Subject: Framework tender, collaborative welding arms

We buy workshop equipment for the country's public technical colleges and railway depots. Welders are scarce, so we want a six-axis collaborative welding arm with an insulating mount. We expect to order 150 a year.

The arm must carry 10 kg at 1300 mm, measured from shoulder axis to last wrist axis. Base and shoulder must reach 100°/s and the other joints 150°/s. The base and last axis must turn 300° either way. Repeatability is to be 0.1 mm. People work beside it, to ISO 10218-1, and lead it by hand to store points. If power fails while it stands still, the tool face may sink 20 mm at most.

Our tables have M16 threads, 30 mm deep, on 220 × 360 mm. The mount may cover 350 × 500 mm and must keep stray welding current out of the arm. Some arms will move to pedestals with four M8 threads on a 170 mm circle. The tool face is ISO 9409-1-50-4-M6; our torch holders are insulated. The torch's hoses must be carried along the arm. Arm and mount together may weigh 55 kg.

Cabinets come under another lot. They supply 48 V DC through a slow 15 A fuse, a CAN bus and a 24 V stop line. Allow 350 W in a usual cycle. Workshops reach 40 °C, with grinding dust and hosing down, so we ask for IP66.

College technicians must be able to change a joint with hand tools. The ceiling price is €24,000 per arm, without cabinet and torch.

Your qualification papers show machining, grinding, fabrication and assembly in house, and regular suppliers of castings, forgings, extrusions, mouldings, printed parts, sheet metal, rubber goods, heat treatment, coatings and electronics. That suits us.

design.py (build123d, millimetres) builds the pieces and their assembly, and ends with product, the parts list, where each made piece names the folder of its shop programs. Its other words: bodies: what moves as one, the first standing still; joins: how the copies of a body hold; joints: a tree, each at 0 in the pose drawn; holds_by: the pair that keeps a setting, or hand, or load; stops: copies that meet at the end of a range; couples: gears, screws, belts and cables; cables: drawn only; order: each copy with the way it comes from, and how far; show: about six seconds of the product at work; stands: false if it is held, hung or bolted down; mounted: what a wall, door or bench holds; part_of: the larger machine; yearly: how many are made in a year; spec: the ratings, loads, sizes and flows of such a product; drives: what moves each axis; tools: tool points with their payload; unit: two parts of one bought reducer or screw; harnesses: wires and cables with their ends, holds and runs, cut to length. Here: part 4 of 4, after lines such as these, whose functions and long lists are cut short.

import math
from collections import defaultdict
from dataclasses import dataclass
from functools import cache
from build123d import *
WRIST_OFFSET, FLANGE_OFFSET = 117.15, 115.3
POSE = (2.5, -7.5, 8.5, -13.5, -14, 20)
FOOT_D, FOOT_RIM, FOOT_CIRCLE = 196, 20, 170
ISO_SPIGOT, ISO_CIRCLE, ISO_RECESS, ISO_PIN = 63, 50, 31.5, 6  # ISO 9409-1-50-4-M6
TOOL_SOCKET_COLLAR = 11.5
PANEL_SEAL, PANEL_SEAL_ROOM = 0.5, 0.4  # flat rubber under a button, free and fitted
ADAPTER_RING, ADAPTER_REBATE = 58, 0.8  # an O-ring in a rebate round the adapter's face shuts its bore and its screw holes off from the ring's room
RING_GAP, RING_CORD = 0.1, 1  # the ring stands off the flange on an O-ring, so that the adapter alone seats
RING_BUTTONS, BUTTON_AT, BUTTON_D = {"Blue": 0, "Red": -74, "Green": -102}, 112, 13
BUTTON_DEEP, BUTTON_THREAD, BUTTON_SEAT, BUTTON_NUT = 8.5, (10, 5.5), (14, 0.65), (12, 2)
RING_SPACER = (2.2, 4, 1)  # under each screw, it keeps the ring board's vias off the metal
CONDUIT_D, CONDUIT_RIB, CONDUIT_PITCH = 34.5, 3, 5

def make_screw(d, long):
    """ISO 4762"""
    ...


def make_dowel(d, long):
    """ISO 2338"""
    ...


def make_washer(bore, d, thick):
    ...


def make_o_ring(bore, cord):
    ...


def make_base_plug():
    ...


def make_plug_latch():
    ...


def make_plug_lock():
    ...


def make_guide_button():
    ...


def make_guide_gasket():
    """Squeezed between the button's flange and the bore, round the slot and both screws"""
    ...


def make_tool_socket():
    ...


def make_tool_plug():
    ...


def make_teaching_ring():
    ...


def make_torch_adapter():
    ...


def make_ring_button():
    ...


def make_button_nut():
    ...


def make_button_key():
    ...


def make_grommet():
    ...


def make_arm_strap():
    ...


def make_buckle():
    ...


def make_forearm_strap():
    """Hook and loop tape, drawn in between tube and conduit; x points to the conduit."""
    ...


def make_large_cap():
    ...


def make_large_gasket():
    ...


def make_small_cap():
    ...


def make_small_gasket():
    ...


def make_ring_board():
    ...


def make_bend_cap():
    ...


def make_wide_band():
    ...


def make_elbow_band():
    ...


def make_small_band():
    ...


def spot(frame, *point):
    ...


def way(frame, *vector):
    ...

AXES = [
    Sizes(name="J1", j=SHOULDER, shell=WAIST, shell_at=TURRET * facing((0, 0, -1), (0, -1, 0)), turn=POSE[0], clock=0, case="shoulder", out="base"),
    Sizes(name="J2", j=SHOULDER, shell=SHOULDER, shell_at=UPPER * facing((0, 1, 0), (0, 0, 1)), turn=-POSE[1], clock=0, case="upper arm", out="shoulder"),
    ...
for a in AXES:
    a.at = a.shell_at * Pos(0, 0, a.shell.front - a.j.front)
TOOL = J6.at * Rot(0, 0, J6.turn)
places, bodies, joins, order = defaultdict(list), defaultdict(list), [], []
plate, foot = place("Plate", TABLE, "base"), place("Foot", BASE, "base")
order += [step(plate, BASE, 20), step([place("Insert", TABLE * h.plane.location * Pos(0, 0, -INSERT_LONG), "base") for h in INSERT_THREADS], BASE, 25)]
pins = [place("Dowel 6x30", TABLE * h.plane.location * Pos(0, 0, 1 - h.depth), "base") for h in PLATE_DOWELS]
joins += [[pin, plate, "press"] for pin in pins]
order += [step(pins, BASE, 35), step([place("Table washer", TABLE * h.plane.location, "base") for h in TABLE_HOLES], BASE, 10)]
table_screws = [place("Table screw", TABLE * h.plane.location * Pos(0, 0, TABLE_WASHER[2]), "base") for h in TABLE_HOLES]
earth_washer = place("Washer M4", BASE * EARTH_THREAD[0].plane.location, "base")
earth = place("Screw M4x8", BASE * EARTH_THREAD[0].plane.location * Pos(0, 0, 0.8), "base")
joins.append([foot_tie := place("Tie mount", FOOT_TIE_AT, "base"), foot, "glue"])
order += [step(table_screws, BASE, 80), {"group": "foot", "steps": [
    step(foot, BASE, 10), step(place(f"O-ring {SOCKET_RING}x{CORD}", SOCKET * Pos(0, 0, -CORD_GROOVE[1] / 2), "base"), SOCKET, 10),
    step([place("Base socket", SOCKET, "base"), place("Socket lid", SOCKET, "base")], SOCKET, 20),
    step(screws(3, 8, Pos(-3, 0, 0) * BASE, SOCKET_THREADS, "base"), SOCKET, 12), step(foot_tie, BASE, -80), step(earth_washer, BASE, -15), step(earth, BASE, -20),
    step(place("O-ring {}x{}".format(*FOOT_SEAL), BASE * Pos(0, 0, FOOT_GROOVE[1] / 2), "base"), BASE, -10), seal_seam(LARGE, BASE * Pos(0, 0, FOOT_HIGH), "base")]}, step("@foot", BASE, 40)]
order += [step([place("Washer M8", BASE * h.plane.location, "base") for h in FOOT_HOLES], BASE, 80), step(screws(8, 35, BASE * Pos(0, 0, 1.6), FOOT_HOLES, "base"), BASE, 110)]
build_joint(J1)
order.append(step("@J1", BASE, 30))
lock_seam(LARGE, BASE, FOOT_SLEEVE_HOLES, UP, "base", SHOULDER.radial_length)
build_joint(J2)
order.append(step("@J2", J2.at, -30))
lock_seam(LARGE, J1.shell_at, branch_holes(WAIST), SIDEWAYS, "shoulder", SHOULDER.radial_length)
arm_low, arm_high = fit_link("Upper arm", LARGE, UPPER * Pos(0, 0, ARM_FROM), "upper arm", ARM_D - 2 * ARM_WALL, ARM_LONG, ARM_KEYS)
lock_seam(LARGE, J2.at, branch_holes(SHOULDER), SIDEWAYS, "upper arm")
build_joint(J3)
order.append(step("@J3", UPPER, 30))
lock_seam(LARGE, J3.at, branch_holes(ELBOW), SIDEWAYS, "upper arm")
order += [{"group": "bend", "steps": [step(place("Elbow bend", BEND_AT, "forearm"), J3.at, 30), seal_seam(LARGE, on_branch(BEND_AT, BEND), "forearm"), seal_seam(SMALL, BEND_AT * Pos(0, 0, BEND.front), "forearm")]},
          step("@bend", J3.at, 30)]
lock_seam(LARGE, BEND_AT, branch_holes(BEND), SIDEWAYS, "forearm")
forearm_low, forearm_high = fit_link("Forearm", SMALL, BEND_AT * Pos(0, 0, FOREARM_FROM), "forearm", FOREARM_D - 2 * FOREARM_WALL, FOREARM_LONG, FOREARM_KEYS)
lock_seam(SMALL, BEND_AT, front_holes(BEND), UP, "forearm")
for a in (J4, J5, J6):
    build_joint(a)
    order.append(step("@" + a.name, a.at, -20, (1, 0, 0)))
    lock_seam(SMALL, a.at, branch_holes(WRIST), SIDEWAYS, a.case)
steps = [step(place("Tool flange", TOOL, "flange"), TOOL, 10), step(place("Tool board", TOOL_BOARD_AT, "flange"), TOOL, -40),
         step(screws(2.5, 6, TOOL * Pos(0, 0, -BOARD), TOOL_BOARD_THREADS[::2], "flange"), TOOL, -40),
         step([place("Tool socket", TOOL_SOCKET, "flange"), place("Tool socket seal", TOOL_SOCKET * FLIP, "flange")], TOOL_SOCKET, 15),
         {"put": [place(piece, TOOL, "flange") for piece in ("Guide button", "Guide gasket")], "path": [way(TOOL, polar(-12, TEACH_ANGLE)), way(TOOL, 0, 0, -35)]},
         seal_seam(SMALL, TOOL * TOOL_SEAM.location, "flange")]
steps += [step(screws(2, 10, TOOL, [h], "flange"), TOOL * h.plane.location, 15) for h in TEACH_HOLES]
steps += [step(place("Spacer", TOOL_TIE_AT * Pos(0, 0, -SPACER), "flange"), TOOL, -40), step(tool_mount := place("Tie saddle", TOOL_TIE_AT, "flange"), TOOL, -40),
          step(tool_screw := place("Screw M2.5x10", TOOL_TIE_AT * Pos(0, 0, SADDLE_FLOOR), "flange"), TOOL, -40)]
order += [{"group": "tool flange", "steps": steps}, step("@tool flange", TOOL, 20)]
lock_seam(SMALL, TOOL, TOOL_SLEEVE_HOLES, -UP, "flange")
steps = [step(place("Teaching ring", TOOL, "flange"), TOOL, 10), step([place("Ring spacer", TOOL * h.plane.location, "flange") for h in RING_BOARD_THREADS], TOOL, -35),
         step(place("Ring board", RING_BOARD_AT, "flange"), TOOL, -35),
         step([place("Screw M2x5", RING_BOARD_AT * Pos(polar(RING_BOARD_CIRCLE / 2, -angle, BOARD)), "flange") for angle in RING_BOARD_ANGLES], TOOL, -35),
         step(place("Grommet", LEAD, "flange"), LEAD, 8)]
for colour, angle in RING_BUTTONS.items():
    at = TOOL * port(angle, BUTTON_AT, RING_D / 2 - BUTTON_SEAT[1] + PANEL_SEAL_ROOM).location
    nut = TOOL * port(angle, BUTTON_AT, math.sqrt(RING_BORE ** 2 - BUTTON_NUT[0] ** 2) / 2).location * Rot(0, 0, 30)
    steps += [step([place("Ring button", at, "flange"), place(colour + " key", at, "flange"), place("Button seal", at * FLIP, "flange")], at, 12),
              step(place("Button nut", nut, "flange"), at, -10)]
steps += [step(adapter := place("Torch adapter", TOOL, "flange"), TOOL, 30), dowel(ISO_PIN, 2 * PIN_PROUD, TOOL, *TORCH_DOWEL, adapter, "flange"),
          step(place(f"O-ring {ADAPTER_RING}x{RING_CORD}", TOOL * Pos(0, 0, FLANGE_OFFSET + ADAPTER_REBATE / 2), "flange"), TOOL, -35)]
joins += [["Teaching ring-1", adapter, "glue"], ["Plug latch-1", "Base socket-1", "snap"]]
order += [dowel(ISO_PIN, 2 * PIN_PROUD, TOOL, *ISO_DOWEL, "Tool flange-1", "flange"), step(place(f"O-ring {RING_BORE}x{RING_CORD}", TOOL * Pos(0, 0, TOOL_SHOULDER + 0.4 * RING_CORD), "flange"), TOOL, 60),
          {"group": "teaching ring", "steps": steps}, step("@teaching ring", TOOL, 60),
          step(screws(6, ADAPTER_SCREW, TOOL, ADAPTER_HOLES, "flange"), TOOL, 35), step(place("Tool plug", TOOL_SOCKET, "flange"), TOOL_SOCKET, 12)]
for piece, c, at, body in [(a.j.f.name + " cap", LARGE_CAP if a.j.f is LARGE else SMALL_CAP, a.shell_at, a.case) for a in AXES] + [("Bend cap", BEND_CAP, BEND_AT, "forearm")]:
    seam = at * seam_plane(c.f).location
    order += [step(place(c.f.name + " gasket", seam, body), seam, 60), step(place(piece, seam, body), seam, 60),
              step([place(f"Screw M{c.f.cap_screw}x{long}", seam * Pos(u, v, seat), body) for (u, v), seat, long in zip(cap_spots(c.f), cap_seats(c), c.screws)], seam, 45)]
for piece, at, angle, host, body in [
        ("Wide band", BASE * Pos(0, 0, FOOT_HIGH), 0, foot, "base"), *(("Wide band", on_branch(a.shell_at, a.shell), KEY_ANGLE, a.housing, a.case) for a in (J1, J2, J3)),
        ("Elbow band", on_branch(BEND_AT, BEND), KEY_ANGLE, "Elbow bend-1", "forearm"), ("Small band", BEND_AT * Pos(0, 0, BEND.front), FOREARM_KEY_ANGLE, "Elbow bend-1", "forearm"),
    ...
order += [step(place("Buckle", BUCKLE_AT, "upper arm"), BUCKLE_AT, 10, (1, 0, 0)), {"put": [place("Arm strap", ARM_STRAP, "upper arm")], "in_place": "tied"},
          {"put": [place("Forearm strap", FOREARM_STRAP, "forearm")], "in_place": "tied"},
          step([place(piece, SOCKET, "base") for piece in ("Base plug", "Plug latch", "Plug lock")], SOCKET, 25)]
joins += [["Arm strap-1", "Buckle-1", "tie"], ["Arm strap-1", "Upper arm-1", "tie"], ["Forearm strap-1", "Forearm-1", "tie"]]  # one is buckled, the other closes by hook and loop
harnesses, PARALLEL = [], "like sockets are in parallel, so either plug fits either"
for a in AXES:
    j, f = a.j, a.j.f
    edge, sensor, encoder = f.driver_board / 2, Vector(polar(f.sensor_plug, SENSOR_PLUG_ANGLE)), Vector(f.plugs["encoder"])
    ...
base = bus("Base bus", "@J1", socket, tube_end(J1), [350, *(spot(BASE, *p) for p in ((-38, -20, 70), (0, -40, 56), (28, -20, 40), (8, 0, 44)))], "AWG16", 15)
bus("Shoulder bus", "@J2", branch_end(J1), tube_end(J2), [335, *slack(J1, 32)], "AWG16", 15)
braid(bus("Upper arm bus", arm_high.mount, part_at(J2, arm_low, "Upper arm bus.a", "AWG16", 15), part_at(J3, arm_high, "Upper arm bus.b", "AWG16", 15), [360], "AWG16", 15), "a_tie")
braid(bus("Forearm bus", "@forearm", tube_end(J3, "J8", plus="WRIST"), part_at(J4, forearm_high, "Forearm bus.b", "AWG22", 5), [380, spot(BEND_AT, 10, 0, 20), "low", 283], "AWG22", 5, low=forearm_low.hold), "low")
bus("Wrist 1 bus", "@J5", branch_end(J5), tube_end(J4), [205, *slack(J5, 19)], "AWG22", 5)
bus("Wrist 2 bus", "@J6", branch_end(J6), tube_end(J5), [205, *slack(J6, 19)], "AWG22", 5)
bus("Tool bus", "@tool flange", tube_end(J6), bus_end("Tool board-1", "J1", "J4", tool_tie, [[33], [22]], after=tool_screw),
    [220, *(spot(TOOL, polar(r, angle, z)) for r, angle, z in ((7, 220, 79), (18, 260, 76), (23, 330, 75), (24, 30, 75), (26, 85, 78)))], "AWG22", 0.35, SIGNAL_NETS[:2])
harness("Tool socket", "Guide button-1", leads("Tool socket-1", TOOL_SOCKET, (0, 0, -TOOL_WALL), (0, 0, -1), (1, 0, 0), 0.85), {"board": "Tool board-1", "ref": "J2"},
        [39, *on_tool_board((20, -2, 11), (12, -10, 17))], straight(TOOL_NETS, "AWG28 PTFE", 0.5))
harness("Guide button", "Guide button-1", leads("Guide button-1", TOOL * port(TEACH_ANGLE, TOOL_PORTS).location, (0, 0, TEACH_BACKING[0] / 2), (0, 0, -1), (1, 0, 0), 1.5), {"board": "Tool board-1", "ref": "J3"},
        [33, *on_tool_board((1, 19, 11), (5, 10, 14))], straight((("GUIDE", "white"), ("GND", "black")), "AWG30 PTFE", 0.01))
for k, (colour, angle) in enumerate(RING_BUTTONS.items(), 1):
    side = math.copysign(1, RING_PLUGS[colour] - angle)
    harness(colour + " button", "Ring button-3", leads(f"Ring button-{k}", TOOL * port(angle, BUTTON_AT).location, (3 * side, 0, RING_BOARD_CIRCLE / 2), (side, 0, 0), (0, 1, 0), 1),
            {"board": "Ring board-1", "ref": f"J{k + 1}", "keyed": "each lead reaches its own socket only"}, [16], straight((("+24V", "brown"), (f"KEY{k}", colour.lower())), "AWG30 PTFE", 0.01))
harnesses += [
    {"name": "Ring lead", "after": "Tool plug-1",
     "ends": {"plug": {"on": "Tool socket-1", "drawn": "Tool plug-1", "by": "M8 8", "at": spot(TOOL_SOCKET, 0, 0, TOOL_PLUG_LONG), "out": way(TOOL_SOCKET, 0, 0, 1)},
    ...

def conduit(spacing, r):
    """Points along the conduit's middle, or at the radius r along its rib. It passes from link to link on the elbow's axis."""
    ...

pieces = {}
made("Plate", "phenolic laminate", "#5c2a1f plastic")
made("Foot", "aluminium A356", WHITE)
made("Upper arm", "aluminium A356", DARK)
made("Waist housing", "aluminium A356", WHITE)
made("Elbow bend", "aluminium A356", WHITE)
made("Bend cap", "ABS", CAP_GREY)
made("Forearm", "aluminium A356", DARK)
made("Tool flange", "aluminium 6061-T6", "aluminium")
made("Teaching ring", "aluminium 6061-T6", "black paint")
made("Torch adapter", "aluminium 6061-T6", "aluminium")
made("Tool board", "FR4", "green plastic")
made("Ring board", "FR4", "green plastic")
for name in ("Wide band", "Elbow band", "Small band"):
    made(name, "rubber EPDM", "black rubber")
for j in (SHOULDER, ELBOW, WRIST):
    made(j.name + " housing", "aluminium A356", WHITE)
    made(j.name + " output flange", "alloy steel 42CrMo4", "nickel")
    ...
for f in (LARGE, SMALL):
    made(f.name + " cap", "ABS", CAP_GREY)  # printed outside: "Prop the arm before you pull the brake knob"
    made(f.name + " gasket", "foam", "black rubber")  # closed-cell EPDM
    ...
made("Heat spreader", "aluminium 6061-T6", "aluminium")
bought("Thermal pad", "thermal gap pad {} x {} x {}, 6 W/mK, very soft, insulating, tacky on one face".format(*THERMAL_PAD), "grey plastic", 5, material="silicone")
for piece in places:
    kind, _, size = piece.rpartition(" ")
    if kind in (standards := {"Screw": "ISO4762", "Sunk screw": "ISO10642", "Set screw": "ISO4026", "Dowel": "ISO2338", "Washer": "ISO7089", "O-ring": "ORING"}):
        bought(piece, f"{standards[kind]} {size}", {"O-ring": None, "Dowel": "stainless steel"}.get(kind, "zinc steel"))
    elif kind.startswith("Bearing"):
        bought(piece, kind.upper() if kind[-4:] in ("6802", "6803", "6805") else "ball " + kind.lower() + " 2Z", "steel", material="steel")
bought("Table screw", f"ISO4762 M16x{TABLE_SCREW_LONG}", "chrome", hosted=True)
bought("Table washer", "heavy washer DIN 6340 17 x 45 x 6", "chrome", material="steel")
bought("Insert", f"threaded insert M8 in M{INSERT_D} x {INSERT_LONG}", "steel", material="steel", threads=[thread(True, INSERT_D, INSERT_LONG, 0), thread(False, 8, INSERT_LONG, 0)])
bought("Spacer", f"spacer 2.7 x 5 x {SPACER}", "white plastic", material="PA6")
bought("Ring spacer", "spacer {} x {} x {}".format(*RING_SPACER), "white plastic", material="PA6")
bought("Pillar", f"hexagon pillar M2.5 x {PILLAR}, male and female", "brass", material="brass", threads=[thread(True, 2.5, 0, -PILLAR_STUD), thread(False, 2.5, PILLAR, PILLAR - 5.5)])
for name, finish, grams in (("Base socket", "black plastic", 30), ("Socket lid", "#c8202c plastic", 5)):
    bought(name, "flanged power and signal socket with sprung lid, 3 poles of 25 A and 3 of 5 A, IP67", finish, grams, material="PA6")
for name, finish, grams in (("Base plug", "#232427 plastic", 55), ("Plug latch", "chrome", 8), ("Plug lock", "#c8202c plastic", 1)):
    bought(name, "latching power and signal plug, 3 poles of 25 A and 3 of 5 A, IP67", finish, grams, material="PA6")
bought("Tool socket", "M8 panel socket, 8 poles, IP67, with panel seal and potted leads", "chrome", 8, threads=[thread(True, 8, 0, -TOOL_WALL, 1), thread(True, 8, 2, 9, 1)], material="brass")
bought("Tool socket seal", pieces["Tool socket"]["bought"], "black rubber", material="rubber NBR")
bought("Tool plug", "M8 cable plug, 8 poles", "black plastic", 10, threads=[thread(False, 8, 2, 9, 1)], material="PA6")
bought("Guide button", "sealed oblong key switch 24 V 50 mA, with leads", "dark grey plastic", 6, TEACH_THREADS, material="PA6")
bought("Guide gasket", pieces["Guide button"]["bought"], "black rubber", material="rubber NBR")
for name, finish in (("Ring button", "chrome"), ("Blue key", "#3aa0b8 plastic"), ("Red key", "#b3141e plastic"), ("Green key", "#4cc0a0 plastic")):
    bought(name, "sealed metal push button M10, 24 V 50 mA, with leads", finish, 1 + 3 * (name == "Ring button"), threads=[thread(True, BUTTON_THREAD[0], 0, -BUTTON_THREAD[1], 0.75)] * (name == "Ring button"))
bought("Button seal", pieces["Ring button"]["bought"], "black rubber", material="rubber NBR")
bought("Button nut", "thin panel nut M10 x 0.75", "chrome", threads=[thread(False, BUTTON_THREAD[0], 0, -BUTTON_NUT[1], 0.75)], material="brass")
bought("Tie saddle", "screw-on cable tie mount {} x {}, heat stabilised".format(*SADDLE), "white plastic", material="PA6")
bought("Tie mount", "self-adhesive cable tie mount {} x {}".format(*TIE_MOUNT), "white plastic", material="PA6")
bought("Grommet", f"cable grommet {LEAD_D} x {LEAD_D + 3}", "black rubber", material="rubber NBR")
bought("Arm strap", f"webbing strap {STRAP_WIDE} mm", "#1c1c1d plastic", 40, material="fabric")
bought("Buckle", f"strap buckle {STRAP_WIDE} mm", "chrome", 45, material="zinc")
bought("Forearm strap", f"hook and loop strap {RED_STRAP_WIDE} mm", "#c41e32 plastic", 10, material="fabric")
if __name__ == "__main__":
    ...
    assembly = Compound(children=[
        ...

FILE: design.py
        *[at * make_tool_socket() for at in places["Tool socket"]],  # Tool socket
        *[at * make_washer(8, TOOL_SOCKET_COLLAR, PANEL_SEAL) for at in places["Tool socket seal"]],  # Tool socket seal
        *[at * make_guide_button() for at in places["Guide button"]],  # Guide button
        *[at * make_guide_gasket() for at in places["Guide gasket"]],  # Guide gasket
        *[at * make_screw(2, 10) for at in places["Screw M2x10"]],  # Screw M2x10
        *[at * make_teaching_ring() for at in places["Teaching ring"]],  # Teaching ring
        *[at * make_torch_adapter() for at in places["Torch adapter"]],  # Torch adapter
        *[at * make_o_ring(ADAPTER_RING, RING_CORD) for at in places["O-ring 58x1"]],  # O-ring 58x1
        *[at * make_ring_board() for at in places["Ring board"]],  # Ring board
        *[at * make_washer(*RING_SPACER) for at in places["Ring spacer"]],  # Ring spacer
        *[at * make_grommet() for at in places["Grommet"]],  # Grommet
        *[at * make_ring_button() for at in places["Ring button"]],  # Ring button
        *[at * make_washer(BUTTON_THREAD[0], BUTTON_D, PANEL_SEAL) for at in places["Button seal"]],  # Button seal
        *[at * make_button_nut() for at in places["Button nut"]],  # Button nut
        *[at * make_button_key() for at in places["Blue key"]],  # Blue key
        *[at * make_button_key() for at in places["Red key"]],  # Red key
        *[at * make_button_key() for at in places["Green key"]],  # Green key
        *[at * make_dowel(6, 20) for at in places["Dowel 6x20"]],  # Dowel 6x20

        *[at * make_o_ring(77, 1) for at in places["O-ring 77x1"]],  # O-ring 77x1
        *[at * make_screw(6, 25) for at in places["Screw M6x25"]],  # Screw M6x25
        *[at * make_tool_plug() for at in places["Tool plug"]],  # Tool plug
        *[at * make_large_gasket() for at in places["Large gasket"]],  # Large gasket
        *[at * make_large_cap() for at in places["Large cap"]],  # Large cap
        *[at * make_screw(3, 25) for at in places["Screw M3x25"]],  # Screw M3x25
        *[at * make_small_gasket() for at in places["Small gasket"]],  # Small gasket
        *[at * make_small_cap() for at in places["Small cap"]],  # Small cap
        *[at * make_screw(2.5, 25) for at in places["Screw M2.5x25"]],  # Screw M2.5x25
        *[at * make_bend_cap() for at in places["Bend cap"]],  # Bend cap
        *[at * make_wide_band() for at in places["Wide band"]],  # Wide band
        *[at * make_elbow_band() for at in places["Elbow band"]],  # Elbow band
        *[at * make_small_band() for at in places["Small band"]],  # Small band
        *[at * make_buckle() for at in places["Buckle"]],  # Buckle
        *[at * make_arm_strap() for at in places["Arm strap"]],  # Arm strap
        *[at * make_forearm_strap() for at in places["Forearm strap"]],  # Forearm strap
        *[at * make_base_plug() for at in places["Base plug"]],  # Base plug
        *[at * make_plug_latch() for at in places["Plug latch"]],  # Plug latch
        *[at * make_plug_lock() for at in places["Plug lock"]],  # Plug lock
    ])

LINKS = ["base", "shoulder", "upper arm", "forearm", "wrist 1", "wrist 2", "flange"]
ZEROS = (POSE[0], POSE[1], POSE[2] + 90, POSE[3], POSE[4], POSE[5])
TRAVELS = (360, 360, 165, 360, 360, 360)  # the controller also keeps the links off the table and off each other
PAYLOAD = 10
SENSES = (-1, 1, 1, -1, 1, 1)  # of each axis along its joint's z

product = {
    "name": "Six-axis collaborative welding arm, 10 kg, 1300 mm, on an insulating plate",
    "yearly": 150,
    "pieces": pieces,
    "bodies": dict(bodies),
    "joins": joins,
    "joints": [
        *({"name": a.name, "type": "hinge", "on": on, "moves": moves, "at": spot(a.at, 0, 0, a.j.race_front - a.j.race_long / 2), "axis": way(a.at, 0, 0, sense), "range": [-travel - zero, travel - zero]}
          for a, on, moves, zero, travel, sense in zip(AXES, LINKS, LINKS[1:], ZEROS, TRAVELS, SENSES)),
        *({"name": a.name + " rotor", "type": "hinge", "on": a.case, "moves": a.name + " rotor", "at": spot(a.at, 0, 0, a.j.gear_back), "axis": way(a.at, 0, 0, sense if a.case == on else -sense)}
          for a, on, sense in zip(AXES, LINKS, SENSES)),
        *({"name": a.name + " brake", "type": "slide", "on": a.case, "moves": a.name + " plunger", "at": spot(a.at, -a.j.f.solenoid_at, 0, a.j.rear + a.j.f.support_back), "axis": way(a.at, 0, 0, 1),
           "range": [0, a.j.f.cone_ring], "holds_by": [a.solenoid, a.plunger]} for a in AXES),  # the coil holds it in, the unit's own spring out
    ],
    "stops": [{"joint": a.name + " brake", "at": at, "between": [a.plunger, a.solenoid]} for a in AXES for at in (0, a.j.f.cone_ring)],
    "couples": [{"follows": a.name + " rotor", "drive": a.name, "ratio": -a.j.ratio, "between": [a.cam, a.flexspline], "unit": True} for a in AXES],
    "drives": [{"joint": a.name, "by": [a.stator, a.rotor], "rated": a.j.rated, "peak": a.j.peak, "speed": a.j.speed, "brake": True} for a in AXES],
    "tools": [{"on": "Tool flange-1", "at": spot(TOOL, 0, 0, FLANGE_OFFSET), "payload_kg": PAYLOAD}],
    "harnesses": harnesses,
    "cables": [{"d": d, "finish": "#141415 plastic", "through": points} for d, points in ((CONDUIT_D - CONDUIT_RIB, conduit(20, 0)), (CONDUIT_RIB, conduit(CONDUIT_PITCH / 5, (CONDUIT_D - CONDUIT_RIB) / 2)))],
    "order": order,
    "show": [
        {"move": {"J1": -35, "J2": 25, "J3": 12, "J4": -25, "J5": 14, "J6": -185}, "seconds": 1.5},
        {"move": {"J1": -20, "J2": 22, "J3": 17, "J4": -27, "J5": 34, "J6": -90}, "seconds": 0.8},
        {"move": {"J1": -5, "J2": 20, "J3": 20, "J4": -28, "J5": 0, "J6": 0}, "seconds": 0.8},
        {"move": {"J1": 10, "J2": 22, "J3": 17, "J4": -27, "J5": 34, "J6": 90}, "seconds": 0.8},
        {"move": {"J1": 25, "J2": 25, "J3": 12, "J4": -25, "J5": 14, "J6": 185}, "seconds": 0.8},
        {"move": {a.name: 0 for a in AXES}, "seconds": 1.5},
    ],
    "stands": False,
    "mounted": [plate, *table_screws],
    "part_of": "welding table",
    "spec": {
        "grams": 37100 + 10500,
        "volts": 48, "watts": 350, "ip": 66,
        "mates": [["Tool flange-1", f"PCD {ISO_CIRCLE}"], [foot, f"PCD {FOOT_CIRCLE}"]],
        "loads": [{"on": "Torch adapter-1", "newtons": 2 * 9.81 * PAYLOAD}],  # the payload, and as much again to speed it up
    },
}
